**Kick-off: folding agricultural spraying drone**

Spraying contractors and larger growers keep asking our farm dealers for a machine that treats wet, steep or small fields where a tractor can't go. We will build a battery-powered spraying drone that folds for the road, 1,000 a year. It sits in the middle of the market: cost matters, but a machine that stands idle in the spraying season costs us the customer.

What it must do:

- Carry 50 kg of spray mix, and hover fully loaded for 0.13 h (just under 8 minutes) on the 51.8 V supply that our chargers serve.
- Have thrust in reserve: at least 1.5 times the loaded weight.
- Spray at least 10 L/min. The pilot sets the droplet size in flight, independently of the flow.
- Show how much liquid is left, hold its height over the crop and see obstacles ahead.

How it is handled:

- Folded, it fits a load space of 1.3 x 1.3 m. One person opens it for flight without tools.
- Two people lift it empty, so at most 45 kg without batteries and liquid. No battery weighs more than 12 kg.
- It is filled from cans by someone standing on the ground: filling rim no higher than 950 mm.

Where it works:

- It lands on rough ground with stubble 120 mm high, and survives a fully loaded landing at three times its weight.
- It flies in its own mist of pesticide and fertiliser, and is rinsed with a hose every evening.

Dealers do the repairs, with ordinary hand tools. Choice of layout, processes and suppliers is open.

# The design

**What 50 kg of liquid asks of the air**

The machine's pieces add up to 45 kg, its cables and hoses to about 2 more and the batteries to 20, so 117 kg takes off. Everything else follows from that figure.

With four rotors each lifts 117 x 9.81 / 4 = 287 N. Six rotors of the same total disc area would each be 1,370 x sqrt(4/6) = 1,120 mm across. They could survive a dead motor, but they need six motors, six speed controllers and six folding joints. I take four, so a dead motor brings the machine down. The flight controller therefore holds it within a programmed boundary, in a field closed to people and far enough from its edge that it can't come down outside. If a motor dies, it also cuts the power of the other three within 0.2 s, since they could still carry the machine away. They have no brake, so their rotors coast: about 0.08 kg m2 each, at 220 rad/s and against 34 N m of drag, they push as much as in another 0.08 x 220 / 34 = 0.5 s at full thrust. At 465 N each, the three add up to 3 x 465 x (0.2 + 0.5) / 117 = 8.3 m/s, and from 3 m up the fall takes sqrt(2 x 3 / 9.81) = 0.8 s. At 3 m/s the machine then comes down within (3 + 8.3) x (0.2 + 0.8) = 11.3 m, and its blades reach 1.8 m from its centre. This counts the whole push at once and sideways, which also covers the longer fall when part of it points upward. I set the boundary 16 m inside the edge, which leaves almost 3 m for slope, wind and rolling. At the boundary the controller allows 3 m/s and 3 m of height, and farther in only as much more as the same sum permits. This may leave a strip of up to 16 m unsprayed, so a field 32 m wide could get nothing. Whether the machine can treat small fields, which it is meant for, is therefore undecided: I still have to ask our dealers whether the ground around them can be closed too. If not, the machine needs six rotors. The 0.2 s and the coasting are to be tested.

Large rotors save power. At 1,370 mm a disc has 1.47 m2 and the ideal hover power is 287^1.5 / sqrt(2 x 1.225 x 1.47) = 2.6 kW. At 70 % efficiency the shaft needs 3.7 kW, which at 1,650 rpm is 21 N m. With electrical losses the four draw about 16.2 kW. Propellers of 1,100 mm would draw about 20.2 kW. The rotors stand 1,125 mm from the centre, on arms 47 degrees from the cross axis. The closest pair is 1,535 mm apart, which leaves about 160 mm between the discs.

The motor is a direct outrunner rated at 22 N m, 40 peak. At 2,100 rpm thrust and torque rise by (2,100/1,650)^2 = 1.62, to 465 N and 34 N m. The lower of two 6002 bearings takes that thrust, a sixth of its static rating.

Hovering for 0.13 h takes 16.2 x 0.13 = 2.1 kWh. With a quarter kept in reserve, one pack for this would weigh about 20 kg, over the limit of 12. Two packs of 51.8 V and 28 Ah hold 2.9 kWh, weigh 10 kg each and balance each other beside the tank. Each plugs down into a socket on a side beam. A rib keys it, and a sprung pin holds it.

**Folding an arm that carries 268 N m**

Arms that fold down fail at once: from hinge to guard nose is 685 mm, and the arm's axis is only 570 mm above the ground. So they fold sideways about vertical pins, all the same way round, through 128 degrees, until each lies beside the next stub.

A pin alone would work loose. A fork on the stub and a lug on the tube therefore meet face to face, and a sleeve with an M64 x 3 thread draws them together. At full thrust the joint bears 465 N x 577 mm = 268 N m. In the sleeve's thread relief, counted only to the bottom of its flutes, that is 268,000 / 8,130 = 33 MPa. The carbon tube, 50 x 46, sees 465 x 465 / 3,480 = 62 MPa where it leaves the lug. A spring leaf drops into the sleeve's flutes, so it can't unscrew until a finger lifts the leaf.

Power cable, signal leads and an 8 mm hose run through the hollow joint in four loose turns. I estimate 90 mm of slack for a fold that asks 75.

**A rotor that rocks and folds**

On a rigid hub, two blades would shake the arm in forward flight, as one meets more wind than the other. I let the hub teeter 6 degrees each way on a cross pin. On the stop, a blade still passes about 16 mm over the stub. The blades pivot on 10 mm shoulder screws to fold along the arm, and a foam holder grips them on the road.

The blades are moulded in PPS-GF40, which keeps its stiffness when wet. No section is thicker than 6.4 mm apart from the shank, which is 14 mm high and cored from both faces to a 4.5 mm web. Flutter should stay above 2,800 rpm, an estimate still to be tested.

**Droplets independent of flow**

A nozzle ties droplet size to pressure, and so to flow. Spinning discs free the two: pumps set the flow, disc speed sets the droplets. Under each motor a stalk carries discs that turn at up to 16,000 rpm. Two roller pumps of 6 L/min each feed two atomizers. At 3 L/min the liquid passes each atomizer's 3 mm duct at 7 m/s, and that pressure drop helps to share the flow evenly.

The tank hangs through the frame, with its weight low and central. It rests on four load cells, which show the liquid left. A radar that tilts in a fixed yoke looks ahead, and a second one under the front crossbar measures height.

**Frame, legs and processes at 1,000 a year**

Four 6063 beams of one extruded section form a ring of 430 x 490 mm. The corners repeat 4,000 times a year and combine flanges, pocket and stub, so they are die cast in A380, with draft and machined seats. Screws clamp them to the beams and dowels carry the arm's moment.

Hinge pieces, sleeve and motor mount start as 6061 extrusions that already have most of their section. Motor bases, bell caps, leg sockets and tees are forged. The tank is rotationally moulded in HDPE, since one large hollow body a machine doesn't pay for a blow mould. Blades, stalks, discs, cages and hood are injection moulded. Tray, yoke and pump brackets are laser-cut and folded.

A landing at three times the weight puts 861 N on each foot. The leg's lever at its socket is 192 mm, so the 30 x 26 carbon tube sees 165,000 / 1,155 = 143 MPa before the crossbars help.

Stators, magnets, bearings, controllers, packs, pumps, radars and plugs are bought. The hood only sheds spray and drains. Both circuit boards are potted and every socket is sealed.

**Building and repairing it**

The frame ring comes first, then the legs, skids, load cells, battery cages and electronics tray. Arms follow: lug and tube, hinge pin, sleeve, bare mount, then controller, motor, guard and atomizer. The tank is lowered in with its pumps, the hood closes the front, and propellers and packs come last. For repair, a controller, motor or atomizer unplugs and unscrews, and the tank lifts out after four screws, its two hose branches, and its hoses and leads.

**Check against the brief**

- 50 kg of mix: the lift is sized for it, and I estimate the tank at 52 to 57 L. With a shoulder 40 mm lower it would hold 0.17 m2 x 40 mm = 6.8 L less, 45 to 50 L, which is too small. To be tested by filling. The satellite antennas beside it stand on posts of 116 mm, since on 76 mm the tank would hide more of their sky.
- 0.13 h at 51.8 V: expected, with almost three quarters of the stored energy; to be tested.
- Thrust of 1.5 times the weight: 1.6 expected, to be tested. The blades work at a mean lift coefficient of about 1.1, loaded hover included, which is near stall, and a nearly empty pack leaves little voltage for top speed, which alone takes 2,100 / 48 = 44 V. The drop in packs and windings at full current has to be worked out before release: if it is too large, the motors need a winding with more rpm per volt, and if the blades stall they need more chord.
- 10 L/min: met, 12 from the pumps' rating. Droplet control: to be tested.
- Liquid left, height and obstacles: sensors are provided, their accuracy is to be tested.
- Folded size: met, about 1.14 x 1.17 m over bells and blades.
- Opening without tools: met. Each sleeve slides up to its thread and takes about seven turns.
- 45 kg empty: missed, by about 2 kg. The four motor mounts and four arm roots weigh 6.4 kg together and offer the most. How thin their walls may get has to be worked out against the arm's loads. Batteries: met, 10 kg.
- Filling rim: met, about 855 mm.
- Stubble: met. The skids' raised middle is 150 mm up, and of all that hangs above them the height radar is lowest, at 220 mm.
- Small fields: undecided, until our dealers say whether the ground around them can be closed. If not, six rotors are needed.
- Hard landing: to be tested.
- Mist and rinsing: to be tested. The motors stay open for cooling and rely on varnished windings.
- Hand-tool repair: met for bolted units. A tube is bonded to its lug and is changed with it.
- Cost: not costed.

The joint I watch most is the fold. A hand's 15 N m draws the sleeve with only about 1.2 kN, which keeps the faces fully shut to some 14 N m. Beyond that the sleeve carries the bending itself, so its thread needs a fatigue and wear test.

The model that follows still has the heavy mounts and roots. I won't release it until the machine is down to 45 kg.

design.py (build123d, millimetres) builds the pieces and their assembly, and ends with product, the parts list, where each made piece names the folder of its shop programs. Its other words: bodies: what moves as one, the first standing still; joins: how the copies of a body hold; joints: a tree, each at 0 in the pose drawn; stops: copies that meet at the end of a range; cables: drawn only; order: each copy with the way it comes from, and how far; show: about six seconds of the product at work; limbs: a latch, tab or flap that bends as part of its piece; carries: the load of its use; yearly: how many are made in a year; spec: the ratings, loads, sizes and flows of such a product; drives: what moves each axis; tools: tool points with their payload; balances: it walks, flies, swims or balances. Part 1 of 4:

FILE: design.py
"""Folding four-rotor spraying drone with two batteries. The hood looks toward -y; left and right are as seen from there."""
import functools
import math

from build123d import *


# ---- Axes. An arm's own X runs outward from the drone's centre, Y to its hinge side, Z up from the tube's axis.
ARM_Z, ARM_ANGLE, ROTOR_X = 570, 47, 1125
HINGE_X, HINGE_Y, FOLD = 505, 33, 128  # the folded arm ends beside the next stub
TEETER_Z, TEETER, BLADE_X = 92, 6, 50
#        name: (direction, sense of the rotor, blades off square, teeter)
ARMS = {"front left": (180 + ARM_ANGLE, -1, -2, TEETER), "front right": (-ARM_ANGLE, 1, 9.5, -3),
        "rear right": (ARM_ANGLE, -1, -6.5, TEETER), "rear left": (180 - ARM_ANGLE, 1, 2, -0.5)}
CLEAR = {2: 2.4, 3: 3.4, 4: 4.5, 5: 5.5, 6: 6.6, 8: 9}
PITCH = {2: 0.4, 3: 0.5, 4: 0.7, 5: 0.8, 6: 1, 8: 1.25}
DRAFT, FORGE_DRAFT, STOCK = 0.6, 3, 1

# ---- Frame
FRAME_X, FRAME_Y = 215, 245  # outer faces
BEAM_W, BEAM_H, BEAM_WALL, BEAM_BAR_W, BEAM_BAR_H = 30, 60, 2, 13, 15
CROSS_END, SIDE_END, BOLT_Z = 186, 182, 21
CROSS_BOLTS, SIDE_BOLTS = (176, 136), (172, 146)
CROSS_DOWEL, SIDE_DOWEL, DOWEL_D, DOWEL_L = 148, 159, 6, 18  # two in each flange locate the root and carry the arm's moment
CAGE_BOLT, SOCKET_BOLT, YOKE_BOLT = 112, 52, 12
CABLE_SLOT = (102, 42, 29)  # middle, length, height
CELL_X, CELL_BOLT, CELL_NUT_Y = 85, 11, 190  # load cells

# ---- Arm root and fold
ROOT_H, ROOT_FLANGE, ROOT_PLATE_Z = 34, 6, 30.3
ROOT_PLAN = [(126, 251), (221, 251), (221, 136), (190, 136), (126, 215)]  # on the frame's corner
STUB_START, STUB_END, STUB_R, STUB_STEP, STUB_CORE_R, STUB_PIN_R = 250, 470, (36.8, 32.2), 420, (31.5, 28), (26.4, 27.1)
ROOT_PAD, ROOT_TAPS, ROOT_RIB = (356, 30), (251, 340), (10, 24)
SPIGOT_D, SPIGOT_START, FORK_SCREW_X, FORK_SCREW_Z = 55, 425, 445, 31.5
FORK_R, FORK_BORE_R, FORK_Y, FORK_END, BUTT_X = 32.5, 23, 47, 521, 548
FORK_GAP, FORK_GAP_X, FORK_FLOOR, NOSE_SLOT, NOSE_FLOOR = 52, 477, 19.8, 28, 13
LOCK_D, LOCK_PITCH, LOCK_TURNS, NOSE_THREAD, LOCK_RELIEF = 64, 3, 9, 526, (BUTT_X, BUTT_X + 6)  # M64 x 3
NOSE_R, LOCK_CORE_R, NOSE_RELIEF_R = LOCK_D / 2, LOCK_D / 2 - 0.541 * LOCK_PITCH, 29.8
HOOK_X, HOOK_BOLT, CATCH_BOLTS = 490, 5, (476, 497)
LUG_R, LUG_H, WEB_H, WEB_Y, BARREL_R, BARREL_END, LUG_END, LUG_BORE_R = 12.7, 50, 27.4, 20.3, 30.3, 586, 660, 20
SLEEVE_START, SLEEVE_END, SLEEVE_R, FLUTES, FLUTE_W, FLUTE_R = 526.5, 593, 36.5, 14, 7, 34.6
CATCH_W, CATCH_T, CATCH_X, CATCH_ANGLE, CATCH_LIFT, CATCH_TIP = 6, 0.8, (471, 505, 537), 5.3, 6, 6
CATCH_ROOT_W, CATCH_TAPER, CATCH_BEND_R = 14, 22, 4  # the wide root bears a hand that turns the locked sleeve
TUBE_D, TUBE_WALL, TUBE_END = 50, 2, 1035
PIN_D, MOUNT_PIN, MOUNT_PIN_L = 4, 1004, 80  # a cross pin sets the motor upright and at its radius
LUG_PIN, LUG_PIN_L = 640, 5  # two more clock the tube on its lug while the glue sets
FORK_PROFILE = [(FORK_BORE_R, SPIGOT_START), (SPIGOT_D / 2 - 0.85, SPIGOT_START), (SPIGOT_D / 2 - 0.05, SPIGOT_START + 0.8), (SPIGOT_D / 2 - 0.05, STUB_END),
                (58, STUB_END), (58, FORK_END - 13), (40, FORK_END), (NOSE_RELIEF_R, FORK_END), (NOSE_RELIEF_R, NOSE_THREAD), (NOSE_R, NOSE_THREAD), (NOSE_R, BUTT_X - 2),
                (NOSE_R - 2, BUTT_X), (FORK_BORE_R, BUTT_X)]
LUG_START = HINGE_X - 15
LUG_PROFILE = [(LUG_BORE_R, LUG_START), (60, LUG_START), (60, HINGE_X + 14), (BARREL_R, HINGE_X + 14), (BARREL_R, BARREL_END - 0.8), (BARREL_R - 0.8, BARREL_END),
               (TUBE_D / 2 - TUBE_WALL - 0.08, BARREL_END), (TUBE_D / 2 - TUBE_WALL - 0.08, LUG_END - 1), (TUBE_D / 2 - TUBE_WALL - 1.08, LUG_END), (LUG_BORE_R, LUG_END)]
SLEEVE_OUTSIDE = [(33.6, SLEEVE_START), (SLEEVE_R + 0.4, SLEEVE_START + 6), (SLEEVE_R + 0.4, SLEEVE_END - 15), (34, SLEEVE_END - 8), (30, SLEEVE_END)]
SLEEVE_INSIDE = [(TUBE_D / 2 + 0.3, SLEEVE_END), (TUBE_D / 2 + 0.3, BARREL_END), (LOCK_CORE_R, BARREL_END), (LOCK_CORE_R, LOCK_RELIEF[1]), (NOSE_R + 0.2, LOCK_RELIEF[1]),
                 (NOSE_R + 0.2, LOCK_RELIEF[0]), (NOSE_R, LOCK_RELIEF[0]), (NOSE_R, SLEEVE_START + 0.4), (NOSE_R + 0.4, SLEEVE_START)]

# ---- Motor mount, speed controller and guard
MOUNT_START, MOUNT_END, MOUNT_TOP, MOUNT_W, MOUNT_DECK = 826, 1158, 28, 82, 4
MOUNT_RING_R, MOUNT_SKIRT, MOUNT_SKIRT_Z, EAR_Y, EAR_Z, SLIT, WINDOW_Z = 27.7, 2.5, -4, 13, -46, 2, -9
BANDS = [(826, 826, 846, 850), (901, 905, 925, 929), (962, 984, 1024, 1027), (1095, 1097, 1158, 1158)]  # top, foot, foot, top
PINCH_X, PINCH_Z = (836, 915, 994, 1014), -37
MOTOR_BOLTS, ESC_BOLTS, COVER_BOLTS, STALK_BOLTS = (24, 33), ((840, 932), 33), (997, 30), (23, 9)
STALK_TAP, SKIRT_NOTCH = 12, (6.5, 16)
ESC_L, ESC_W, ESC_H, ESC_SLOT, ROD_AT = 118, 80, 27, (872, 52, 20), (896, 33)
COVER_X, COVER_W, COVER_H, COVER_WALL, PHASE_Y = (945, 1049), 76, 14, 2, (-10, 0, 10)
ARM_PLUG, PHASE_PLUG, PLUG_NOSE = (862, 888, 8.5, 4), (24, 17, 0.3, 11.3), 10  # x, x, half width, foot; length, half width, foot, top
GUARD_ROWS = [(20, 48, 63, 65, 36), (-12, 47.2, 62.2, 64.2, 35.6), (EAR_Z, 36, 42, 46, 22)]  # z, tail and belly half widths, nose x, nose half width
GUARD_TAIL, GUARD_HOLE, GUARD_WINDOW = -96, (-18, -12, 10), (-18, 16, 22)

# ---- Motor and propeller; z from the mount's top
BELL_R, BELL_BOTTOM, BELL_TOP, FLUX_WALL, FLUX_TOP = 71.5, 8, 52, 3, 45.5
STATOR_R, STATOR_SEAT_R, STACK_Z, SLOTS, MAGNETS = 64.5, 48, (13, 37), 36, 42
MOTOR_BEARING, BEARING_Z, SHAFT_D, SHAFT_HEAD_D, PILOT_D = (15, 32, 9), (11, 31), 15, 24, 10  # 6002
BASE_R, BASE_FLOOR, BASE_TUBE_R, BASE_TOP, BASE_LIP_R, BASE_BOSS = 55, 4, 20, 40, 14, (6.5, 13)
CAP_T, CAP_RIBS, CAP_POST_Z, CAP_PAD_Z, POST_BOLTS = 3, 12, 40, 41.5, (22, 7.5)
HUB_L, HUB_W, HUB_H, HUB_WINDOW, HUB_BOLTS, PLATE_T, PLATE_END_R = 56, 50, 16, 32, (22.5, 19), 5, 21
POST_W, POST_FOOT, POST_FOOT_T, POST_HEAD_R = 30, 60, 6, 11
TEETER_BUSH_L, POST_BORE, POST_CHAMFER = 9.5, 10, 1  # wrapped bushes ISO 3547, 8 x 10; the chamfer clears the bend of the flange
POST_NECK = HUB_WINDOW / 2 * math.cos(math.radians(TEETER)) - (HUB_H / 2 + PLATE_T) * math.sin(math.radians(TEETER))
ROOT_R, ROOT_T, ROOT_L = 20, 14, 44
BLADE_BOLT_D, BLADE_BOLT_L, BLADE_BUSH_D = 10, 25, 14  # the nut draws both plates solid on the sleeve, and a wave washer sets the friction
#             x from the pivot, leading edge, trailing edge, height of the leading edge, pitch, thickness, and that of the edges
BLADE_ROWS = [(36, 19, -19, 0, 0, 6.2, 5.6), (60, 24, -34, 5, 10, 6.3, 4), (95, 28, -60, 9, 16, 6.4, 1.6), (135, 30, -68, 11, 16.5, 6.4, 1), (175, 29, -64, 13, 16, 6.4, 0.8),
              (270, 27, -58, 16, 14.5, 6.2, 0.8), (360, 25, -54, 18, 13, 5.8, 0.8), (455, 22, -50, 18, 12, 5, 0.8), (540, 17, -46, 15, 11, 4, 0.8), (588, 9, -44, 12, 10, 3.2, 0.8),
              (617, -9, -44, 8, 9, 2.5, 0.8), (635, -34, -45, 3, 9, 1.8, 0.8)]
BLADE_CAMBER, SHANK_WEB, SHANK_RIB = 0.065, 4.5, 3
SHANK_BOSS_D, SHANK_SPOKES = 23, 12  # the eye that bears the blade's pull
HOLDER_W, HOLDER_BACK, HOLDER_REACH, HOLDER_TOP, HOLDER_WEB, HOLDER_FINGER = 92, (27, 39), 64, 58, 36, (39, 24)
HOLDER_SLOT, HOLDER_FLARE = (34, 46), 3  # 2 narrower than a blade's shank

# ---- Stalk and atomizer; z from each one's top
STALK_H, STALK_FLANGE, STALK_TOP_R, STALK_FOOT_R, STALK_DEPTH, STALK_WALL = 169, 5, 29, 33, 16, 3
STALK_ROWS = [(0, 21), (-34, 21), (-48, 17), (-128, 17), (-150, 21), (-STALK_H, 28)]  # z, half width
STALK_RIBS, STALK_CLIP_Z, ATOMIZER_BOLTS, LEAD_HOLE = (-34, -58, -82, -106, -130), -70, (21.5, 20), (-12.5, 7)
STALK_KEY_D, STALK_PILOT, STALK_TONGUE, STALK_PLUG = 5, (18, 19.85, 3), (4, 12, 0.9, 2), (-23, 13, -118)  # the key's way through the foot, and what locates each flange
ATOMIZER_BEARING, ATOMIZER_BEARING_Z, ATOMIZER_STACK_Z = (10, 22, 6), (-40, -62.5), (-29, -9)  # 6900
SEAL_R, SEAL_T, LOWER_SEAT = 6.5, 5, ATOMIZER_BEARING_Z[1] + ATOMIZER_BEARING[2]  # lip seal 13 x 22 x 5
HOUSING_OUTSIDE = [(STALK_FOOT_R, 0), (STALK_FOOT_R, -5), (23, -5), (23, -33), (21, -34), (21, -54), (18, -56), (18, -67.5), (17.5, -68)]
# Each bearing has one tight ring, on which it is pressed; the other slides in, with retaining compound.
ATOMIZER_SEAT_R, ATOMIZER_SLIP_R = ATOMIZER_BEARING[1] / 2 - 0.006, ATOMIZER_BEARING[1] / 2 + 0.01  # M7, H7
HOUSING_LOWER = [(11.4, -68), (ATOMIZER_SLIP_R, -67.3), (ATOMIZER_SLIP_R, LOWER_SEAT), (9.5, LOWER_SEAT)]
O_RING, O_RING_Z, O_RING_CHAMFER = (39.5, 1.5), -0.6, 2  # bore and cord; it lies round the stalk's pilot, squeezed into the chamfer of the housing's mouth
HOUSING_UPPER = [(9.5, -40), (ATOMIZER_SEAT_R, -40), (ATOMIZER_SEAT_R, -29.4), (11.4, -29), (20, -29), (20, -O_RING_CHAMFER), (20 + O_RING_CHAMFER, 0)]
SHROUD_R, SHROUD_Z, SHROUD_BOLT_R, INLET_X, INLET_Z, INLET_INSERT = 41, (-68, -77), 14.5, -29, -58, (7, 8)
FEED_D, FEED_LINE = 3, ((-12, -73), (INLET_X, -69.3))  # the duct leads to the discs' hub, and its drop of pressure shares a pump's flow evenly
DISC_Z, DISC_T, DISC_R, DISC_HUB_R, DISC_FLAT = (-78, -83.5), 2.5, (33, 39), 8, 3.4
JOURNAL_R, SLIP_R = ATOMIZER_BEARING[0] / 2 + 0.005, ATOMIZER_BEARING[0] / 2 - 0.01  # m5, g6
SPINDLE_PROFILE = [(0, -7), (4.5, -7), (SLIP_R, -7.5), (SLIP_R, -32.9), (4.8, -32.9), (4.8, -34), (SLIP_R, -34), (SLIP_R, LOWER_SEAT + 0.5), (JOURNAL_R, LOWER_SEAT),
                   (JOURNAL_R, ATOMIZER_BEARING_Z[1]), (SEAL_R, ATOMIZER_BEARING_Z[1]), (SEAL_R, DISC_Z[0] + 1.2), (SEAL_R - 0.5, DISC_Z[0]),
                   (3.98, DISC_Z[0]), (3.98, -83), (4, -83), (4, -95.7), (3.2, -96.5), (0, -96.5)]

# ---- Landing gear
LEG_D, LEG_ANGLE, LEG_X, LEG_TOP, LEG_TEE = 30, 22, 279.5, 13, 304
SOCKET_L, SOCKET_W, SOCKET_FLANGE, SOCKET_SCREWS = 50, 40, (241, 350, 30, 6), (-26, -41)
SKID_WALL, SKID_RISE, SKID_ARCH_Z = 2, 60, 165
SKID_BEND_R = 68
TEE_L, TEE_WALL, TEE_BRANCH, TEE_GAP, TEE_EAR = 88, 3, 44, 0.5, 6
TEE_BOLTS, TEE_EARS, TEE_BAR_BOLT = (14, -26), ((23.5, 30), (23.5, -30)), 33
BAR_D, BAR_WALL, BAR_SHORT = 20, 1.5, 19

# ---- Battery and its cage; X outward from the side beam, Z from the beam's middle
BATTERY_X, BATTERY_Y, BATTERY_BOTTOM, BATTERY_TOP = (10, 95), 122, -194, 110
CAGE_X, CAGE_Y, CAGE_Z, CAGE_POCKET, CAGE_RIB, CAGE_MID, LATCH_AT = 105, 131, (-35, 62), 4.5, 3, 31, (52, 46)
WELL_X, WELL_Y, LATCH_Y = (BATTERY_X[0] - 1.5, BATTERY_X[1] + 2.5), BATTERY_Y + 1.6, BATTERY_Y + 17.1  # the well's mouth, and the plunger's seat
GUIDE_H, GUIDE_PLAY, KEY_Y, KEY_X, LATCH_RAMP = 28, 0.25, 30, BATTERY_X[0] + 4, (4, 9)  # the pack's collar, the rib that keys it and the ramp at its foot
PLUG_BLADE, PLUG_PLAY, PLUG_LEAD = (-17, -11, 36, 17), 0.5, 2.5  # x, x, half width, length

# ---- Tank: each facet is a point on it and its outward direction, for the right half
TANK_WALL, TANK_ROUND, TANK_SEAT_Z, BELLY_X, BELLY_Y, TANK_NOSE_Y = 3.5, 9, 620, 161, 157, 245
SHOULDER = [((0, 0, TANK_SEAT_Z), (0, 0, -1)), ((192, 0, 0), (1, 0, 0)), ((0, -TANK_NOSE_Y, 0), (0, -1, 0)), ((0, 240, 0), (0, 1, 0)),
            ((0, -TANK_NOSE_Y, 734), (0, -6, 4)), ((0, -229, 765), (0, -1, 3.9)), ((0, 0, 822), (0, 0, 1)), ((104, -229, 765), (4.3, -2, 9)), ((96, 0, 822), (5.2, 0, 9)),
            ((110, -TANK_NOSE_Y, 734), (4.4, -7, 6)), ((192, 25 - TANK_NOSE_Y, 640), (2, -1, 0)), ((192, 170, 0), (1, 1, 0)), ((0, 170, 822), (0, 1, 1.1)), ((192, 60, 767), (5.2, 2, 9))]
WAIST = [((172, 0, 0), (-1, 0, 0)), ((172, -72, 0), (-1, -0.8, 0)), ((172, 72, 0), (-1, 0.8, 0))]
BELLY = [((BELLY_X, 0, 0), (1, 0, 0)), ((0, -BELLY_Y, 0), (0, -1, 0)), ((0, BELLY_Y, 0), (0, 1, 0)), ((125, -BELLY_Y, 0), (1, -1, 0)), ((125, BELLY_Y, 0), (1, 1, 0)),
         ((BELLY_X, 0, 352), (1, 0, -6)), ((0, 0, 680), (0, 0, 1))]
TANK_CREASES = ((300, 400), (615, 624), (790, 830))  # heights between which the bodies meet
OUTLET_AT, OUTLET_TILT, OUTLET_D = (0, -128, 284), 35, 22
SUMP = [((62, 0, 335), (3.6, 0, -1)), ((0, -BELLY_Y - 5, 335), (0, -1, 0)), (OUTLET_AT, (0, -math.sin(math.radians(OUTLET_TILT)), -math.cos(math.radians(OUTLET_TILT)))),
        ((0, -108, 270), (0, 1, -3.5)), ((0, -BELLY_Y - 5, 345), (0, -1, 0.25)), ((0, 140, 0), (0, 1, 0)), ((0, 0, 420), (0, 0, 1))]
NECK_AT, NECK_TILT, NECK_SIZE, NECK_DEPTH = (0, 122, 837), 10, (196, 116, 34), 70
COLLAR_T, COLLAR_LAP, UPSTAND, LID_Z, LID_GROW, LID_WALL, GASKET_T, GASKET_GROW = 3, 9, (-8, -5.5, 7), (2, 20), 6.3, 2.4, 3, (-5.6, 2.5)
COLLAR_PLAY = 1.4  # the collar is hot-plate welded on the neck's milled top; its skirt clears the moulding's scatter
LATCH_BEND, BARB, BARB_RAMP = 8, 2.1, 0.15
LID_PIN, LID_OPEN, LID_LUG_Y, COLLAR_LUG_Y, LUG_T, VENT_D, VENT_X = (111.3, 6), 220.5, 13, 17.6, 4, 6, -40  # the vent stays clear of the shoulder on which the open lid lies
OUTLET_PROFILE = [(8, -3), (10.4, -3), (10.9, -2.5), (10.9, 0), (19, 0), (19, 4), (13.5, 4), (13.5, 7), (15, 7), (15, 22.5), (13.5, 24), (8, 24)]
STRAINER_L = 105  # it stands so far up into the sump
CAP_AF, CAP_Z, CAP_SEAT, CAP_THREAD, PORT_THREAD, SUMP_TEE_Z = 38, (7, 38), 26, (30, 2), (16, 1.5), 62
PUMP_AT, PUMP_R, PUMP_FACE_X, PUMP_BOLT, PUMP_NUTS, PUMP_PORT, BRACKET_T = (-35, 296), 38, 148, 22, (26, 385), 15, 3
NUT_D, NUT_FLANGE, NUT_L = 7, 1, 18
PAD_R, PAD_T, PAD_SEAT, CELL_BOSS = 22, 5, 3.5, 16
PAD_PROFILE = [(CLEAR[5] / 2, -NUT_FLANGE), (5.3, -NUT_FLANGE), (5.3, 0), (PAD_R - 0.8, 0), (PAD_R, -0.8), (PAD_R, -2), (12, -PAD_T), (CELL_BOSS / 2 + 0.15, -PAD_T),
               (CELL_BOSS / 2 + 0.15, -PAD_SEAT), (CLEAR[5] / 2, -PAD_SEAT)]
BRANCH_AT, BRANCH_NUT_Z, CLIP_AT, METER_Y, METER_BOLT, METER_PORT, LEVEL_AT = (109, -176, 450), 458, (-52, 412), 58, 14, 14, (-24, 16)

# ---- Hood: corners of its right half
HOOD_RIM_Y, HOOD_WALL, HOOD_ROUND, HOOD_NOSE_R = -251.5, 2.5, 5, 22
HOOD_TOP, HOOD_NOSE, HOOD_CHIN = (111, HOOD_RIM_Y, 691), (116, -378, 625), (104, -331, 533)
HOOD_TEMPLE, HOOD_CHEEK, HOOD_JAW = (184, HOOD_RIM_Y, 643), (163, -316, 609), (149, -293, 539)
HOOD_PANEL, HOOD_SLOT = (68, 46, 38), (72, 102, -312)  # the recess on top; the slots below, for cables and to drain

# ---- Under the hood; x and z on the tray
TRAY_Y, TRAY_T, TRAY_Z, TRAY_WINDOW, TAB_Z, TAB_SCREWS, TAB_L = -251, 3, (539, 672), (93.5, 586.5, 63, 67, 6), (549, 603), ((13, 12), (15, 44)), 24
BOARD_Z, BOARD_BOLTS, POWER_SIZE, POWER_T, POWER_GAP = 572, (42, 23), (48, -28, 50), 3.2, 6
POWER_SOCKETS, POWER_SOCKET_X, BOARD_HOLE, BOARD_ROUND = (39.5, 6, -10), 33, 3.2, 3
POLE_X, POLE_HOLE = (-8.5, 5.5), 6.5
HUB_SIZE, HUB_T, HUB_GAP, SIDE_PORTS, TOP_PORTS = (60, 29), 1.6, 30, (-21, -7, 7, 21), (30, 4, -17)
POT_WALL, POT_GAP, POT_COVER, POT_FREE_D, HUB_FLOOR, PORT_AXIS = 1.8, 1.2, 4, 7.5, 5, 9  # each board is potted in a shell; only its sealed sockets and its tallest parts stand out
POWER_POT, HUB_POT = (*POWER_SIZE, POWER_GAP, POWER_T), (HUB_SIZE[0], -HUB_SIZE[1], HUB_SIZE[1], HUB_FLOOR, HUB_T)
CONTROLLER_Z, CONTROLLER_BOLT, MODULE_AT, MODULE_BOLT = 646, 58, (97, 640), 25

# ---- Antennas and radars
ANTENNA_H, ANTENNA_THREAD, ANTENNA_LEAD_Z = 116, (16, 1.5), 28
ANTENNA_PROFILE = [(0, -8), (2.4, -8), (3, -7.4), (3, -2), (2.35, -2), (2.35, 0), (12.5, 0), (13, 0.5), (13, 17), (17.5, 21),
                   (17.5, ANTENNA_H - 10), (18.7, ANTENNA_H - 9), (18.7, ANTENNA_H - 4), (15.5, ANTENNA_H), (0, ANTENNA_H)]
RADAR_AT, RADAR_SIZE, RADAR_TILT, YOKE_T, SERVO_BOLT = (0, -282, 469), (90, 26, 60), 25, 4, 11
SADDLE_L, SADDLE_T, SADDLE_BOLTS = 84, 3, (33, 18)


def sin(degrees):
    return math.sin(math.radians(degrees))


def cos(degrees):
    return math.cos(math.radians(degrees))


def tan(degrees):
    return math.tan(math.radians(degrees))


def polar(r, angle):
    return r * cos(angle), r * sin(angle)


def ring_of(r, count, start=0):
    return [polar(r, start + 360 * k / count) for k in range(count)]


def four(x, y):
    return [(x, y), (-x, y), (-x, -y), (x, -y)]


def both(*values):
    return [sign * v for v in values for sign in (1, -1)]


def outline(corners, plane=Plane.XY):
    """A face through corners (u, v) or (u, v, radius)."""
    edges, ends = [], []
    for k, corner in enumerate(corners):
        before, here, after = (Vector(c[0], c[1]) for c in (corners[k - 1], corner, corners[(k + 1) % len(corners)]))
        if len(corner) < 3 or not corner[2]:
            ends.append((here, here))
            continue
        a, b = (before - here).normalized(), (after - here).normalized()
        half = a.get_angle(b) / 2
        ends.append((here + a * (corner[2] / tan(half)), here + b * (corner[2] / tan(half))))
        edges.append(Edge.make_three_point_arc(ends[-1][0], here + (a + b).normalized() * (corner[2] / sin(half) - corner[2]), ends[-1][1]))
    edges += [Edge.make_line(p[1], q[0]) for p, q in zip(ends, ends[1:] + ends[:1]) if (p[1] - q[0]).length > 1e-6]
    face = Face(Wire.combine(edges)[0])
    return (face if face.normal_at().Z > 0 else -face).moved(plane.location)


def oblong(u0, u1, v0, v1, r=0, plane=Plane.XY):
    return outline([(u0, v0, r), (u1, v0, r), (u1, v1, r), (u0, v1, r)], plane)


def disc(r, u=0, v=0, plane=Plane.XY):
    return Face(Wire.make_circle(r)).moved(plane.location * Pos(u, v))


def level(z):
    return Plane.XY.offset(z)


def across(x):
    """The plane of y and z at that x; it looks toward +x."""
    return Plane.YZ.offset(x)


def beside(y):
    """The plane of x and z at that y; it looks toward -y."""
    return Plane.XZ.offset(-y)


def turned(profile, axis=Axis.Z, mode=Mode.ADD):
    """Revolves a profile of (radius, place along the axis)."""
    face = outline(profile, Plane.XZ) if axis == Axis.Z else outline([(p[1], p[0], *p[2:]) for p in profile])
    return revolve(face, axis, mode=mode)


def block(x0, x1, y0, y1, z0, z1, r=0, mode=Mode.ADD):
    return extrude(oblong(x0, x1, y0, y1, r, level(z0)), z1 - z0, mode=mode)


def bosses(plane, spots, d, height, taper=0, mode=Mode.ADD):
    """Round bosses or flat-bottomed holes from a plane; they narrow by taper as they leave it."""
    way = plane.z_dir * math.copysign(1, height)
    seats = [Plane(plane.from_local_coords(spot), z_dir=way) for spot in spots]
    add([Solid.make_cone(d / 2, d / 2 - abs(height) * tan(taper), abs(height), seat) if taper else Solid.make_cylinder(d / 2, abs(height), seat) for seat in seats], mode=mode)


def holes(plane, spots, d, depth):
    bosses(plane, spots, d, depth, mode=Mode.SUBTRACT)


def tapped(plane, spots, d, depth):
    """Blind threads; the tap drill goes three pitches deeper."""
    holes(plane, spots, d, depth)
    holes(plane, spots, round(d - PITCH[d], 1), depth + math.copysign(3 * PITCH[d], depth))


def facet(a, b, c):
    """The facet through three corners, which run anticlockwise as seen from outside."""
    return a, (Vector(b) - Vector(a)).cross(Vector(c) - Vector(a))


def faceted(facets, inset=0, half=False, body=None):
    """The body that lies behind all facets and their mirror images."""
    body = body or Solid.make_box(1600, 1600, 1600, Plane((0 if half else -800, -800, -200)))
    for point, way in facets:
        point, way = Vector(point), Vector(way).normalized()
        for sign in (1, -1) if way.X and not half else (1,):
            normal = Vector(sign * way.X, way.Y, way.Z)
            body = body.split(Plane(Vector(sign * point.X, point.Y, point.Z) - normal * inset, z_dir=normal), keep=Keep.BOTTOM)
    return body


def rounded(facets, radius, inset=0):
    """The same with all edges rounded; an inset gives the room behind an even wall."""
    return faceted(facets, radius).offset_3d([], radius - inset, kind=Kind.ARC)


def two_sided(face, up, down, angle=DRAFT):
    """A body that narrows both ways from its parting face."""
    way = face.normal_at()
    return Solid.extrude_taper(face, way * up, angle).fuse(Solid.extrude_taper(-face, -way * down, angle))


def fold_frame(plane, a, b):
    """On the edge from a to b of a sheet: x points off the sheet, y along the edge."""
    along = (plane.from_local_coords(b) - plane.from_local_coords(a)).normalized()
    return Plane(plane.from_local_coords(a), x_dir=along.cross(plane.z_dir), z_dir=plane.z_dir)


def folded(plane, fold, t):
    """The axis of a bend of inner radius t (or "radius"), and the underside of the flange behind it."""
    frame, radius = fold_frame(plane, *fold["edge"]), fold.get("radius", t)
    lift = t + radius if fold["angle"] > 0 else -radius
    axis = Axis(frame.from_local_coords((0, 0, lift)), -frame.y_dir * math.copysign(1, fold["angle"]))
    return axis, Plane(frame.location * Pos(0, 0, lift) * Rot(0, -fold["angle"], 0) * Pos(0, 0, -lift))


def sheet_metal(plane, panel, t):
    """A panel with its outline, windows, holes (u, v, d), threads and folds, each of which is a panel again."""
    extrude(outline(panel["outline"], plane), t)
    for window in panel.get("windows", ()):
        extrude(outline(window, plane), t, mode=Mode.SUBTRACT)
    for u, v, d in (*panel.get("holes", ()), *panel.get("threads", ())):
        holes(plane, [(u, v)], d, t)
    for fold in panel.get("folds", ()):
        axis, flange = folded(plane, fold, t)
        frame, width = fold_frame(plane, *fold["edge"]), math.dist(*fold["edge"])
        revolve(oblong(0, width, 0, t, plane=Plane(frame.origin, x_dir=frame.y_dir, z_dir=frame.x_dir)), axis, abs(fold["angle"]))
        sheet_metal(flange, fold, t)


# ---- Frame
def beam_hollow():
    inner, top = BEAM_WALL - BEAM_W, BEAM_H / 2 - BEAM_WALL
    half = [(-BEAM_WALL, BEAM_H / 2 - BEAM_BAR_H, 1), (-BEAM_BAR_W, BEAM_H / 2 - BEAM_BAR_H, 2), (-BEAM_BAR_W, top, 2), (inner, top, 1)]
    return half + [(u, -v, r) for u, v, r in reversed(half)]


def beam_section():
    with BuildSketch() as section:
        add(oblong(-BEAM_W, 0, -BEAM_H / 2, BEAM_H / 2, 1.5))
        add(outline(beam_hollow()), mode=Mode.SUBTRACT)
    return section.face()


def beam_threads(kind):
    """(x, z, d) in the outer face and the x of the M5 in the top."""
    bolts = both(*SIDE_BOLTS, CAGE_BOLT) if kind == "side" else both(*CROSS_BOLTS)
    face = [(x, z, 6) for x in bolts for z in both(BOLT_Z)] + [(x, -BOLT_Z, 5) for x in both(YOKE_BOLT) if kind == "front"]
    return face, both(SOCKET_BOLT) if kind == "side" else both(CELL_X - CELL_BOLT, CELL_X + CELL_BOLT)


def beam_dowels(kind):
    return four(SIDE_DOWEL if kind == "side" else CROSS_DOWEL, BOLT_Z)


def beam(kind, end):
    face, top = beam_threads(kind)
    with BuildPart() as part:
        extrude(across(-end) * beam_section(), 2 * end, dir=(1, 0, 0))
        for x, z, d in face:
            holes(beside(0), [(x, z)], d, BEAM_BAR_W + 1)
        holes(beside(0), beam_dowels(kind), DOWEL_D, BEAM_BAR_W + 1)
        holes(level(BEAM_H / 2), [(x, -BEAM_BAR_W / 2) for x in top], 5, -BEAM_BAR_H - 1)
        for x in both(CABLE_SLOT[0]) if kind == "front" else ():
            extrude(oblong(x - CABLE_SLOT[1] / 2, x + CABLE_SLOT[1] / 2, -CABLE_SLOT[2] / 2, CABLE_SLOT[2] / 2, 7, beside(0)), BEAM_WALL + 1, mode=Mode.SUBTRACT)
    return part.part


def make_front_beam():
    return beam("front", CROSS_END)


def make_rear_beam():
    return beam("rear", CROSS_END)


def make_side_beam():
    return beam("side", SIDE_END)


CORNER = Plane(Rot(0, 0, -ARM_ANGLE))  # the frame's x and y, as a root sees them
ROOT_FACES = [(Plane(CORNER.location * beside(FRAME_Y + ROOT_FLANGE).location), CROSS_BOLTS, 1), (Plane(CORNER.location * across(FRAME_X + ROOT_FLANGE).location), SIDE_BOLTS, -1)]
ROOT_DOWELS = [(plane, [(u, v) for v in both(BOLT_Z)], way) for (plane, _, way), u in zip(ROOT_FACES, (CROSS_DOWEL, SIDE_DOWEL))]


def root_wedge(z_outer):
    """A slab that is thicker toward the drone's centre, for the die's draft."""
    z_inner = z_outer + 260 * tan(1.1)
    return Solid.extrude(outline([(100, -z_inner), (360, -z_outer), (360, z_outer), (100, z_inner)], beside(200)), (0, -400, 0))


def root_core():
    """The room in a root: the pocket for the beams and the stub's bore, less two ribs."""
    with BuildPart() as core:
        extrude(oblong(60, FRAME_X, 60, FRAME_Y, plane=CORNER.offset(-40)), 80)
        add(root_wedge(ROOT_PLATE_Z - 1), mode=Mode.INTERSECT)
        turned([(0, STUB_START), (STUB_CORE_R[0], STUB_START), (STUB_CORE_R[1], STUB_STEP), (0, STUB_STEP)], Axis.X)
        for side in (1, -1):
            rib = [oblong(-w, w, side * z, side * 36, plane=across(x)) for x, w, z in ((244, ROOT_RIB[0] / 2 - 0.5, ROOT_RIB[1] + 3), (STUB_STEP, ROOT_RIB[0] / 2 + 2, ROOT_RIB[1]))]
            loft(rib, ruled=True, mode=Mode.SUBTRACT)
    return core.part


@functools.cache
def root_casting():
    with BuildPart() as casting:
        extrude(outline(ROOT_PLAN, CORNER.offset(-40)), 80)
        extrude(outline([(300, -ROOT_PAD[1] / 2 - 3), (ROOT_PAD[0], -ROOT_PAD[1] / 2, 8), (ROOT_PAD[0], ROOT_PAD[1] / 2, 8), (300, ROOT_PAD[1] / 2 + 3)], level(-40)), 80)
        add(root_wedge(ROOT_H + STOCK), mode=Mode.INTERSECT)
        turned([(0, STUB_START), (STUB_R[0], STUB_START), (STUB_R[1], STUB_END + STOCK), (0, STUB_END + STOCK)], Axis.X)
        add(root_core(), mode=Mode.SUBTRACT)
        turned([(0, STUB_STEP), (STUB_PIN_R[0], STUB_STEP), (STUB_PIN_R[1], STUB_END + STOCK), (0, STUB_END + STOCK)], Axis.X, Mode.SUBTRACT)
    return casting.part


STUB_SEAT = [(SPIGOT_D / 2 + 0.5, STUB_END), (SPIGOT_D / 2, STUB_END - 0.5), (SPIGOT_D / 2, STUB_STEP)]


def make_arm_root():
    with BuildPart() as root:
        add(root_casting())
        block(0, STUB_END, -100, 100, -ROOT_H, ROOT_H, mode=Mode.INTERSECT)
        turned([*STUB_SEAT, (0, STUB_STEP), (0, STUB_END)], Axis.X, Mode.SUBTRACT)
        for side in (1, -1):
            holes(level(side * ROOT_H), [(x, 0) for x in ROOT_TAPS], 6, -side * 12)
            holes(level(side * FORK_SCREW_Z), [(FORK_SCREW_X, 0)], 10, side * 3)
            holes(level(side * FORK_SCREW_Z), [(FORK_SCREW_X, 0)], CLEAR[4], -side * 6)
        for plane, bolts, way in ROOT_FACES:
            holes(plane, [(u, v) for u in bolts for v in both(BOLT_Z)], CLEAR[6], way * ROOT_FLANGE)
        for plane, spots, way in ROOT_DOWELS:
            holes(plane, spots, DOWEL_D, way * ROOT_FLANGE)
    return root.part


# ---- Folding joint
def hinge_section(r, bore, reach, height):
    with BuildSketch() as section:
        Circle(r)
        add(outline([(0, -height / 2), (reach, -height / 2, 1.5), (reach, height / 2, 1.5), (0, height / 2)]))
        Circle(bore, mode=Mode.SUBTRACT)
    return section.face()


def fork_section():
    return hinge_section(FORK_R, FORK_BORE_R, FORK_Y, 2 * FORK_R)


FORK_POCKET = [(FORK_GAP_X, -FORK_GAP / 2, 5.5), (FORK_END + 3, -FORK_GAP / 2, 5.5), (FORK_END + 3, FORK_GAP / 2, 5.5), (FORK_GAP_X, FORK_GAP / 2, 5.5)]
NOSE_POCKET = [(BUTT_X + 8, NOSE_SLOT / 2), (FORK_END - 4, NOSE_SLOT / 2, 5.5), (FORK_END - 4, -NOSE_SLOT / 2, 5.5), (BUTT_X + 8, -NOSE_SLOT / 2)]


def make_hinge_fork():
    with BuildPart() as fork:
        extrude(across(SPIGOT_START) * fork_section(), BUTT_X - SPIGOT_START, dir=(1, 0, 0))
        turned(FORK_PROFILE[1:-1] + [(0, BUTT_X), (0, SPIGOT_START)], Axis.X, Mode.INTERSECT)
        extrude(outline(FORK_POCKET, beside(FORK_FLOOR)), -40, mode=Mode.SUBTRACT)
        extrude(outline(NOSE_POCKET, beside(NOSE_FLOOR)), -40, mode=Mode.SUBTRACT)
        holes(level(FORK_R), [(HINGE_X, HINGE_Y)], 8, -2 * FORK_R)
        holes(level(FORK_R), [(FORK_SCREW_X, 0)], 4, -2 * FORK_R)
        holes(level(-FORK_R), [(x, 0) for x in CATCH_BOLTS], 3, 12)
        holes(beside(-FORK_R), [(HOOK_X + u, 0) for u in both(HOOK_BOLT)], 3, -12)
    return fork.part


def lug_section():
    return hinge_section(BARREL_R + 0.5, LUG_BORE_R, HINGE_Y + 16, LUG_H)


def lug_plan():
    """The eye round the pin, with the heel that meets the fork's floor when the arm is folded."""
    reach, heel = HINGE_Y - FORK_FLOOR, 270 - FOLD
    at = lambda r, angle: (HINGE_X + polar(r, angle)[0], HINGE_Y + polar(r, angle)[1])
    return [(BUTT_X, WEB_Y, 6.5), (HINGE_X - LUG_R, WEB_Y, LUG_R - 0.2), (HINGE_X - LUG_R, HINGE_Y + 5.2, 10.8), at(reach / cos(30), heel - 30),
            (HINGE_X + 14, HINGE_Y + LUG_R + 1, 9), (HINGE_X + 14, HINGE_Y + 4.4)]


def make_hinge_lug():
    with BuildPart() as lug:
        extrude(across(LUG_START) * lug_section(), LUG_END - LUG_START, dir=(1, 0, 0))
        turned(LUG_PROFILE[1:-1] + [(0, LUG_END), (0, LUG_START)], Axis.X, Mode.INTERSECT)
        keep = [(BUTT_X, -40), *lug_plan(), (LUG_END, HINGE_Y + 4.4), (LUG_END, -40)]
        extrude(outline(keep, level(-40)), 80, mode=Mode.INTERSECT)
        for side in (1, -1):
            block(HINGE_X + 12, BUTT_X, -40, 60, side * WEB_H / 2, side * 40, mode=Mode.SUBTRACT)
        holes(level(LUG_H / 2), [(HINGE_X, HINGE_Y)], 10, -LUG_H)
        holes(level(TUBE_D / 2), [(LUG_PIN, 0)], PIN_D, -TUBE_D)
    return lug.part


def sleeve_section():
    with BuildSketch() as section:
        Circle(SLEEVE_R)
        flute = outline([(FLUTE_R, -FLUTE_W / 2, 0.4), (FLUTE_R + 3, -FLUTE_W / 2), (FLUTE_R + 3, FLUTE_W / 2), (FLUTE_R, FLUTE_W / 2, 0.4)])
        add([flute.rotate(Axis.Z, 90 + 360 * k / FLUTES) for k in range(FLUTES)], mode=Mode.SUBTRACT)
        Circle(TUBE_D / 2 - 1, mode=Mode.SUBTRACT)
    return section.face()


def make_lock_sleeve():
    with BuildPart() as sleeve:
        extrude(across(SLEEVE_START) * sleeve_section(), SLEEVE_END - SLEEVE_START, dir=(1, 0, 0))
        turned(SLEEVE_OUTSIDE + SLEEVE_INSIDE, Axis.X, Mode.INTERSECT)
    return sleeve.part


CATCH_L, CATCH_SIDES = CATCH_X[2] - CATCH_X[1], ((CATCH_ROOT_W - CATCH_W) / 2, (CATCH_ROOT_W + CATCH_W) / 2)
CATCH_ROOT, CATCH_END = [(CATCH_X[1], -CATCH_ROOT_W / 2), (CATCH_X[1], CATCH_ROOT_W / 2)], [(CATCH_L, v) for v in CATCH_SIDES]
CATCH_SHEET = {"outline": [(CATCH_X[0], -CATCH_ROOT_W / 2, 2), *CATCH_ROOT, (CATCH_X[0], CATCH_ROOT_W / 2, 2)],
               "holes": [(x, 0, CLEAR[3]) for x in CATCH_BOLTS],
               "folds": [{"edge": CATCH_ROOT, "angle": CATCH_ANGLE, "radius": CATCH_BEND_R,
                          "outline": [(0, 0), (CATCH_TAPER, CATCH_SIDES[0]), *CATCH_END, (CATCH_TAPER, CATCH_SIDES[1]), (0, CATCH_ROOT_W)],
                          "folds": [{"edge": CATCH_END, "angle": 35, "radius": CATCH_BEND_R,
                                     "outline": [(0, 0), (CATCH_TIP, 0, 2), (CATCH_TIP, CATCH_W, 2), (0, CATCH_W)]}]}]}


def make_sleeve_catch():
    """A leaf that lies between the square flanks of a flute: the sleeve turns only while a finger lifts its tip."""
    with BuildPart() as catch:
        sheet_metal(Plane.XY, CATCH_SHEET, CATCH_T)
    return catch.part


# ---- Landing gear
SOCKET = Pos(LEG_X, 0, -ROOT_H) * Rot(0, -LEG_ANGLE, 0)  # in the arm's frame; z runs up the leg
SOCKET_SEAT = Plane(SOCKET.inverse() * Pos(0, 0, -ROOT_H))
LEG_WAY = Vector(*polar(sin(LEG_ANGLE), ARM_ANGLE), -cos(LEG_ANGLE))  # down the rear right leg
LEG_START = Vector(*polar(LEG_X, ARM_ANGLE), ARM_Z - ROOT_H)
TEE_AT = LEG_START + LEG_WAY * LEG_TEE
FOOT_AT = LEG_START + LEG_WAY * ((LEG_START.Z - LEG_D / 2) / cos(LEG_ANGLE))
BRANCH_ANGLE = 90 - math.degrees(math.acos(LEG_WAY.X))  # the crossbar's rise from square to the leg
BRANCH = Plane((0, 0, 0), x_dir=(0, 1, 0), z_dir=(cos(BRANCH_ANGLE), 0, sin(BRANCH_ANGLE)))
BAR_BOLT = polar(TEE_BAR_BOLT, BRANCH_ANGLE)


@functools.cache
def socket_forging():
    start, end, width, t = SOCKET_FLANGE
    with BuildPart() as forging:
        plan = [((x - LEG_X) * cos(LEG_ANGLE), y, 7) for x, y in ((start, -width / 2 - 2), (end + 2, -width / 2 - 2), (end + 2, width / 2 + 2), (start, width / 2 + 2))]
        extrude(outline(plan, level(16)), -55, taper=FORGE_DRAFT)
        split(bisect_by=SOCKET_SEAT.offset(-t), keep=Keep.TOP)
        half, cut = SOCKET_W / 2 + 1.6, 9
        eight = [(half, half - cut), (half - cut, half), (cut - half, half), (-half, half - cut), (-half, cut - half), (cut - half, -half), (half - cut, -half), (half, cut - half)]
        extrude(outline([(u, v, 3) for u, v in eight], level(16)), -16 - SOCKET_L, taper=1.8)
        split(bisect_by=SOCKET_SEAT, keep=Keep.BOTTOM)
        turned([(0, -SOCKET_L), (LEG_D / 2 - STOCK, -SOCKET_L), (12, -LEG_TOP - STOCK), (10.5, 16), (0, 16)], mode=Mode.SUBTRACT)
    return forging.part


def make_leg_socket():
    with BuildPart() as socket:
        add(socket_forging())
        turned([(0, -SOCKET_L), (LEG_D / 2 + 0.55, -SOCKET_L), (LEG_D / 2 + 0.05, 0.5 - SOCKET_L), (LEG_D / 2 + 0.05, -LEG_TOP), (0, -LEG_TOP)], mode=Mode.SUBTRACT)
        holes(SOCKET_SEAT, [(x, 0) for x in ROOT_TAPS], CLEAR[6], -SOCKET_FLANGE[3])
        spots = [(0, z) for z in SOCKET_SCREWS]
        holes(beside(0.5 - SOCKET_W / 2), spots, 10, 3)
        holes(beside(0), spots, CLEAR[5], SOCKET_W)
        holes(beside(0), spots, 5, -SOCKET_W)
    return socket.part


def tee_bolts():
    """(x, z, height of the seat) of the screws through the tubes and through the ears."""
    return [(0, z, LEG_D / 2 + 5) for z in TEE_BOLTS] + [(*BAR_BOLT, BAR_D / 2 + 5)], [(x, z, TEE_EAR) for x, z in TEE_EARS]

def tee_bounds(side):
    """The drafted ends of a tee's half."""
    nose = [(polar(TEE_BRANCH, BRANCH_ANGLE)[0] + v * sin(BRANCH_ANGLE), polar(TEE_BRANCH, BRANCH_ANGLE)[1] - v * cos(BRANCH_ANGLE)) for v in (40, -40)]
    face = outline([(-30, -TEE_L / 2), (nose[0][0], -TEE_L / 2), *nose, (nose[1][0] - 10, TEE_L / 2), (-30, TEE_L / 2)], beside(side * TEE_GAP))
    return Solid.extrude_taper(-face if side > 0 else face, (0, side * 22, 0), FORGE_DRAFT)


@functools.cache
def tee_forging(side):
    """One half of a leg's tee, on that side of the plane of leg and crossbar."""
    plane = beside(side * TEE_GAP)
    through, ears = tee_bolts()
    with BuildPart() as half:
        Cylinder(LEG_D / 2 + TEE_WALL, TEE_L + 4)
        bosses(BRANCH, [(0, 0)], BAR_D + 2 * TEE_WALL, TEE_BRANCH + 2)
        add(tee_bounds(side), mode=Mode.INTERSECT)
        for x, z, seat in ears:
            extrude(outline([(10, z - 7), (x + 5.5, z - 5.5, 5), (x + 5.5, z + 5.5, 5), (10, z + 7)], plane), -side * (seat - TEE_GAP), taper=FORGE_DRAFT)
        for x, z, seat in through:
            bosses(plane, [(x, z)], 12, -side * (seat - TEE_GAP), FORGE_DRAFT)
        Cylinder(LEG_D / 2, TEE_L + 4, mode=Mode.SUBTRACT)
        holes(BRANCH, [(0, 0)], BAR_D, TEE_BRANCH + 4)
    return half.part


def tee_half(side, d):
    with BuildPart() as half:
        add(tee_forging(side))
        holes(beside(0), [bolt[:2] for bolts in tee_bolts() for bolt in bolts], d, -side * 25)
    return half.part


def make_tee_cap():
    return tee_half(1, CLEAR[4])


def make_tee_back():
    return tee_half(-1, 4)


SKID_SLOPE = Vector(-LEG_WAY.X, 0, -LEG_WAY.Z).normalized()
SKID = Plane((FOOT_AT.X, 0, FOOT_AT.Z), x_dir=(0, 1, 0), z_dir=Vector(0, 1, 0).cross(SKID_SLOPE))


def skid_corners():
    end = SKID.to_local_coords(TEE_AT + LEG_WAY * 0.5)
    splay = math.degrees(math.atan2(end.Y, FOOT_AT.Y - end.X))
    toe, arch = FOOT_AT.Y - SKID_BEND_R / tan(splay / 2), (SKID_ARCH_Z - FOOT_AT.Z) / SKID_SLOPE.Z
    heel = toe - SKID_BEND_R * tan(SKID_RISE / 2)
    drop = (FOOT_AT.Y - heel) / (1 / tan(SKID_RISE) - 1 / tan(splay))
    half = [(heel - arch / tan(SKID_RISE), arch), (heel + drop / tan(SKID_RISE), -drop), (end.X, end.Y)]
    return [(-u, v) for u, v in reversed(half)] + half


def skid_bolts():
    """Where the tees' lower screws cross the skid, and along which way."""
    at, way = TEE_AT - LEG_WAY * TEE_BOLTS[1], LEG_WAY.cross(Vector(1, 0, 0)).normalized()
    return [(SKID.to_local_coords(Vector(at.X, s * at.Y, at.Z)), SKID.to_local_coords(SKID.origin + Vector(0, s * way.Y, way.Z))) for s in (1, -1)]


def make_skid():
    with BuildPart() as skid:
        with BuildLine() as path:
            FilletPolyline(*skid_corners(), radius=SKID_BEND_R)
        with BuildSketch(Plane(path.wire() @ 0, z_dir=path.wire() % 0)):
            Circle(LEG_D / 2)
            Circle(LEG_D / 2 - SKID_WALL, mode=Mode.SUBTRACT)
        sweep(path=path.wire())
        for at, way in skid_bolts():
            holes(Plane(at - way * 20, z_dir=way), [(0, 0)], CLEAR[4], 40)
    return skid.part


def make_crossbar():
    with BuildPart() as bar:
        Cylinder(BAR_D / 2, 2 * (TEE_AT.X - BAR_SHORT), rotation=(0, 90, 0))
        holes(across(-TEE_AT.X), [(0, 0)], BAR_D - 2 * BAR_WALL, 2 * TEE_AT.X)
        holes(beside(BAR_D), [(x, 0) for x in both(TEE_AT.X - TEE_BAR_BOLT)], CLEAR[4], 2 * BAR_D)
    return bar.part


# ---- Battery cage
def cage_pockets():
    """For each outer wall: the bounds of its pockets between the ribs."""
    rows = [(CAGE_Z[0] + CAGE_RIB, CAGE_MID - CAGE_RIB), (CAGE_MID, CAGE_Z[1] - CAGE_RIB)]
    side = [(y + CAGE_RIB / 2, y + 43 - CAGE_RIB / 2, *row) for y in range(-129, 129, 43) for row in rows]
    end = [(CAGE_RIB, LATCH_AT[0] - CAGE_RIB / 2, *rows[0]), (LATCH_AT[0] + CAGE_RIB / 2, CAGE_X - CAGE_RIB - 4, *rows[0]),
           (CAGE_RIB, LATCH_AT[0] - 16, *rows[1]), (LATCH_AT[0] - 13, LATCH_AT[0] + 13, *rows[1]), (LATCH_AT[0] + 16, CAGE_X - CAGE_RIB - 4, *rows[1])]
    return side, end


def cage_well():
    """The room for the battery; it widens upward. Ribs on the back wall guide the pack, and a taller one keeps it from going in turned round."""
    with BuildPart() as well:
        height = CAGE_Z[1] - CAGE_Z[0]
        extrude(oblong(3, WELL_X[1], -WELL_Y, WELL_Y, 2, level(CAGE_Z[1])), -height, taper=DRAFT)
        for y in both(KEY_Y, 100):
            extrude(oblong(0, KEY_X if y == KEY_Y else BATTERY_X[0] - 0.5, y - 2, y + 2, plane=level(CAGE_Z[0])), height, taper=DRAFT, mode=Mode.SUBTRACT)
    return well.part


@functools.cache
def cage_moulding():
    side, end = cage_pockets()
    with BuildPart() as cage:
        extrude(outline([(0, -CAGE_Y), (CAGE_X, -CAGE_Y, 4), (CAGE_X, CAGE_Y, 4), (0, CAGE_Y)], level(CAGE_Z[0])), CAGE_Z[1] - CAGE_Z[0])
        add(cage_well(), mode=Mode.SUBTRACT)
        add([Solid.extrude_taper(-oblong(*bounds, 2, across(CAGE_X)), (-CAGE_POCKET, 0, 0), 1.5) for bounds in side], mode=Mode.SUBTRACT)
        windows = [(y0 + 8, y1 - 8, z0 + 5, z1 - 5) for y0, y1, z0, z1 in side if z0 < 0]
        add([Solid.extrude_taper(-oblong(*bounds, 4, across(CAGE_X - CAGE_POCKET)), (-5, 0, 0), 1.5) for bounds in windows], mode=Mode.SUBTRACT)
        front = [Solid.extrude_taper(-oblong(*bounds, 2, beside(-CAGE_Y)), (0, CAGE_POCKET, 0), 1.5) for bounds in end]
        add(front + [pocket.mirror(Plane.XZ) for pocket in front], mode=Mode.SUBTRACT)
        for s in (1, -1):
            bosses(beside(s * (CAGE_Y - CAGE_POCKET)), [LATCH_AT], 16, -s * (LATCH_Y - CAGE_Y + CAGE_POCKET), 1)
            holes(beside(s * LATCH_Y), [LATCH_AT], 7, s * (LATCH_Y - BATTERY_Y))
        holes(across(0), four(CAGE_BOLT, BOLT_Z), CLEAR[6], 5)
    return cage.part


def make_battery_cage():
    with BuildPart() as cage:
        add(cage_moulding())
        holes(beside(LATCH_Y), [LATCH_AT], 8, 2 * LATCH_Y)
    return cage.part


# ---- Motor mount and its covers
def mount_section():
    half, deck = MOUNT_W / 2, MOUNT_TOP - MOUNT_DECK
    with BuildSketch() as section:
        Circle(MOUNT_RING_R)
        right = [(half, MOUNT_TOP, 2), (half, MOUNT_SKIRT_Z, 1), (half - MOUNT_SKIRT, MOUNT_SKIRT_Z, 1), (half - MOUNT_SKIRT, deck), (19, deck, 2), (19, 15)]
        add(outline(right + [(-p[0], *p[1:]) for p in reversed(right)]))
        add(outline([(-EAR_Y, 0), (-EAR_Y, EAR_Z, 1), (EAR_Y, EAR_Z, 1), (EAR_Y, 0)]))
        Circle(TUBE_D / 2, mode=Mode.SUBTRACT)
    return section.face()


def mount_windows():
    """What is milled from under the ring, so that three clamp bands and the stalk's seat stay."""
    return [[(a[2] - 8, EAR_Z - 5), (a[2], EAR_Z + 5, 6), (a[3], WINDOW_Z, 6.5), (b[0], WINDOW_Z, 6.5),
             *([(b[1], EAR_Z - 8)] if b is BANDS[-1] else [(b[1], EAR_Z + 5, 6), (b[1] + 8, EAR_Z - 5)])]
            for a, b in zip(BANDS, BANDS[1:])]


def skirt_notches():
    """In each skirt, under the speed controller's screws."""
    half, top = SKIRT_NOTCH
    return [[(x - half, MOUNT_SKIRT_Z - 8), (x - half, top, 6.2), (x + half, top, 6.2), (x + half, MOUNT_SKIRT_Z - 8)] for x in ESC_BOLTS[0]]


def around(x, bolts):
    return [(x + u, v) for u, v in four(*bolts)]


ESC_HOLES = [(x, y) for x in ESC_BOLTS[0] for y in both(ESC_BOLTS[1])]
COVER_HOLES = [(COVER_BOLTS[0], y) for y in both(COVER_BOLTS[1])]


def lead_slot(z):
    x, length, width = ESC_SLOT
    return oblong(x - length / 2, x + length / 2, -width / 2, width / 2, width / 2 - 1, level(z))


def make_motor_mount():
    with BuildPart() as mount:
        extrude(across(MOUNT_START) * mount_section(), MOUNT_END - MOUNT_START, dir=(1, 0, 0))
        for window in mount_windows():
            extrude(outline(window, beside(30)), 60, mode=Mode.SUBTRACT)
        block(MOUNT_START, MOUNT_END, -SLIT / 2, SLIT / 2, EAR_Z, 0, mode=Mode.SUBTRACT)
        top = level(MOUNT_TOP)
        extrude(lead_slot(MOUNT_TOP), -8, mode=Mode.SUBTRACT)
        holes(top, around(ROTOR_X, MOTOR_BOLTS), CLEAR[6], -MOUNT_DECK)
        holes(top, ESC_HOLES, CLEAR[4], -MOUNT_DECK)
        holes(top, [ROD_AT], 7, -MOUNT_DECK)
        holes(top, COVER_HOLES, 3, -MOUNT_DECK)
        tapped(level(EAR_Z), around(ROTOR_X, STALK_BOLTS), 4, STALK_TAP)
        holes(beside(MOUNT_W / 2), [(MOUNT_PIN, 0)], PIN_D, MOUNT_W)
        for s in (1, -1):
            for notch in skirt_notches():
                extrude(outline(notch, beside(s * MOUNT_W / 2)), s * (MOUNT_SKIRT + 1), mode=Mode.SUBTRACT)
        holes(beside(0), [(x, PINCH_Z) for x in PINCH_X], CLEAR[5], EAR_Y)
        holes(beside(0), [(x, PINCH_Z) for x in PINCH_X], 5, -EAR_Y)
    return mount.part


def cover_notches():
    """For the motor's plug in the inner wall, and for its wires in the outer."""
    x0, x1 = COVER_X
    return [Solid.extrude(outline([(-half - 1, 0), (half + 1, 0), (half, high, r), (-half, high, r)], across(x - 5)), (10, 0, 0))
            for x, half, high, r in ((x0, PHASE_PLUG[1] + 0.5, PHASE_PLUG[3] + 0.3, 1), (x1, PHASE_Y[2] + 4, 6.2, 2))]


def make_lead_cover():
    x0, x1 = COVER_X
    with BuildPart() as cover:
        extrude(oblong(x0, x1, -COVER_W / 2, COVER_W / 2, 5), COVER_H, taper=2)
        fillet(cover.edges().group_by(Axis.Z)[-1], 2.5)
        extrude(oblong(x0 + COVER_WALL, x1 - COVER_WALL, -COVER_W / 2 + COVER_WALL, COVER_W / 2 - COVER_WALL, 3), COVER_H - COVER_WALL, taper=2, mode=Mode.SUBTRACT)
        bosses(level(COVER_H - COVER_WALL), COVER_HOLES, 7, COVER_WALL - COVER_H, 1)
        bosses(Plane.XY, COVER_HOLES, CLEAR[3] + 0.3, COVER_H, DRAFT, Mode.SUBTRACT)
        add(cover_notches(), mode=Mode.SUBTRACT)
    return cover.part


def guard_room():
    """What the mount and the motor's screws take out of the foam guard."""
    end = MOUNT_END - ROTOR_X + 0.5
    with BuildPart() as room:
        for half, z in ((MOUNT_W / 2 - 0.3, MOUNT_SKIRT_Z - 1), (MOUNT_RING_R + 0.6, -MOUNT_RING_R - 1)):
            extrude(oblong(GUARD_TAIL - 20, end, -half, half, plane=level(z)), 25 - z, taper=-1)
        extrude(oblong(-66, end, -EAR_Y - 0.3, EAR_Y + 0.3, plane=level(EAR_Z)), 25, taper=-1)
        bosses(level(MOUNT_SKIRT_Z), four(*MOTOR_BOLTS), 13, EAR_Z - MOUNT_SKIRT_Z, 1)  # ways for the key to the motor's screws
    return room.part


def guard_ports():
    """The two side holes and the window in the nose."""
    x, z, d = GUARD_HOLE
    middle, width, height = GUARD_WINDOW
    sides = [Solid.make_cone(d / 2 - 0.5, d / 2 + 0.6, 70, Plane((x, s * 20, z), z_dir=(0, s, 0))) for s in (1, -1)]
    return [*sides, Solid.extrude_taper(-oblong(-width / 2 - 1, width / 2 + 1, middle - height / 2 - 1, middle + height / 2 + 1, 3, across(95)), (-65, 0, 0), 1.5)]


def guard_plan(row):
    z, tail, belly, nose, tip = row
    right = [(GUARD_TAIL, tail), (-62, tail), (-62 + 2 * (belly - tail), belly), (nose - (belly - tip), belly), (nose, tip)]
    return outline(right + [(x, -y) for x, y in reversed(right)], level(z))


def make_motor_guard():
    with BuildPart() as guard:
        loft([guard_plan(row) for row in GUARD_ROWS], ruled=True)
        add([guard_room(), *guard_ports()], mode=Mode.SUBTRACT)
    return guard.part


# ---- Motor
BASE_OUTSIDE = [(STATOR_SEAT_R + 2, STACK_Z[0]), (STATOR_SEAT_R - 0.02, STACK_Z[0]), (STATOR_SEAT_R - 0.02, STACK_Z[1] - 0.6), (STATOR_SEAT_R - 0.6, STACK_Z[1])]
BEARING_R = MOTOR_BEARING[1] / 2 - 0.01  # N7
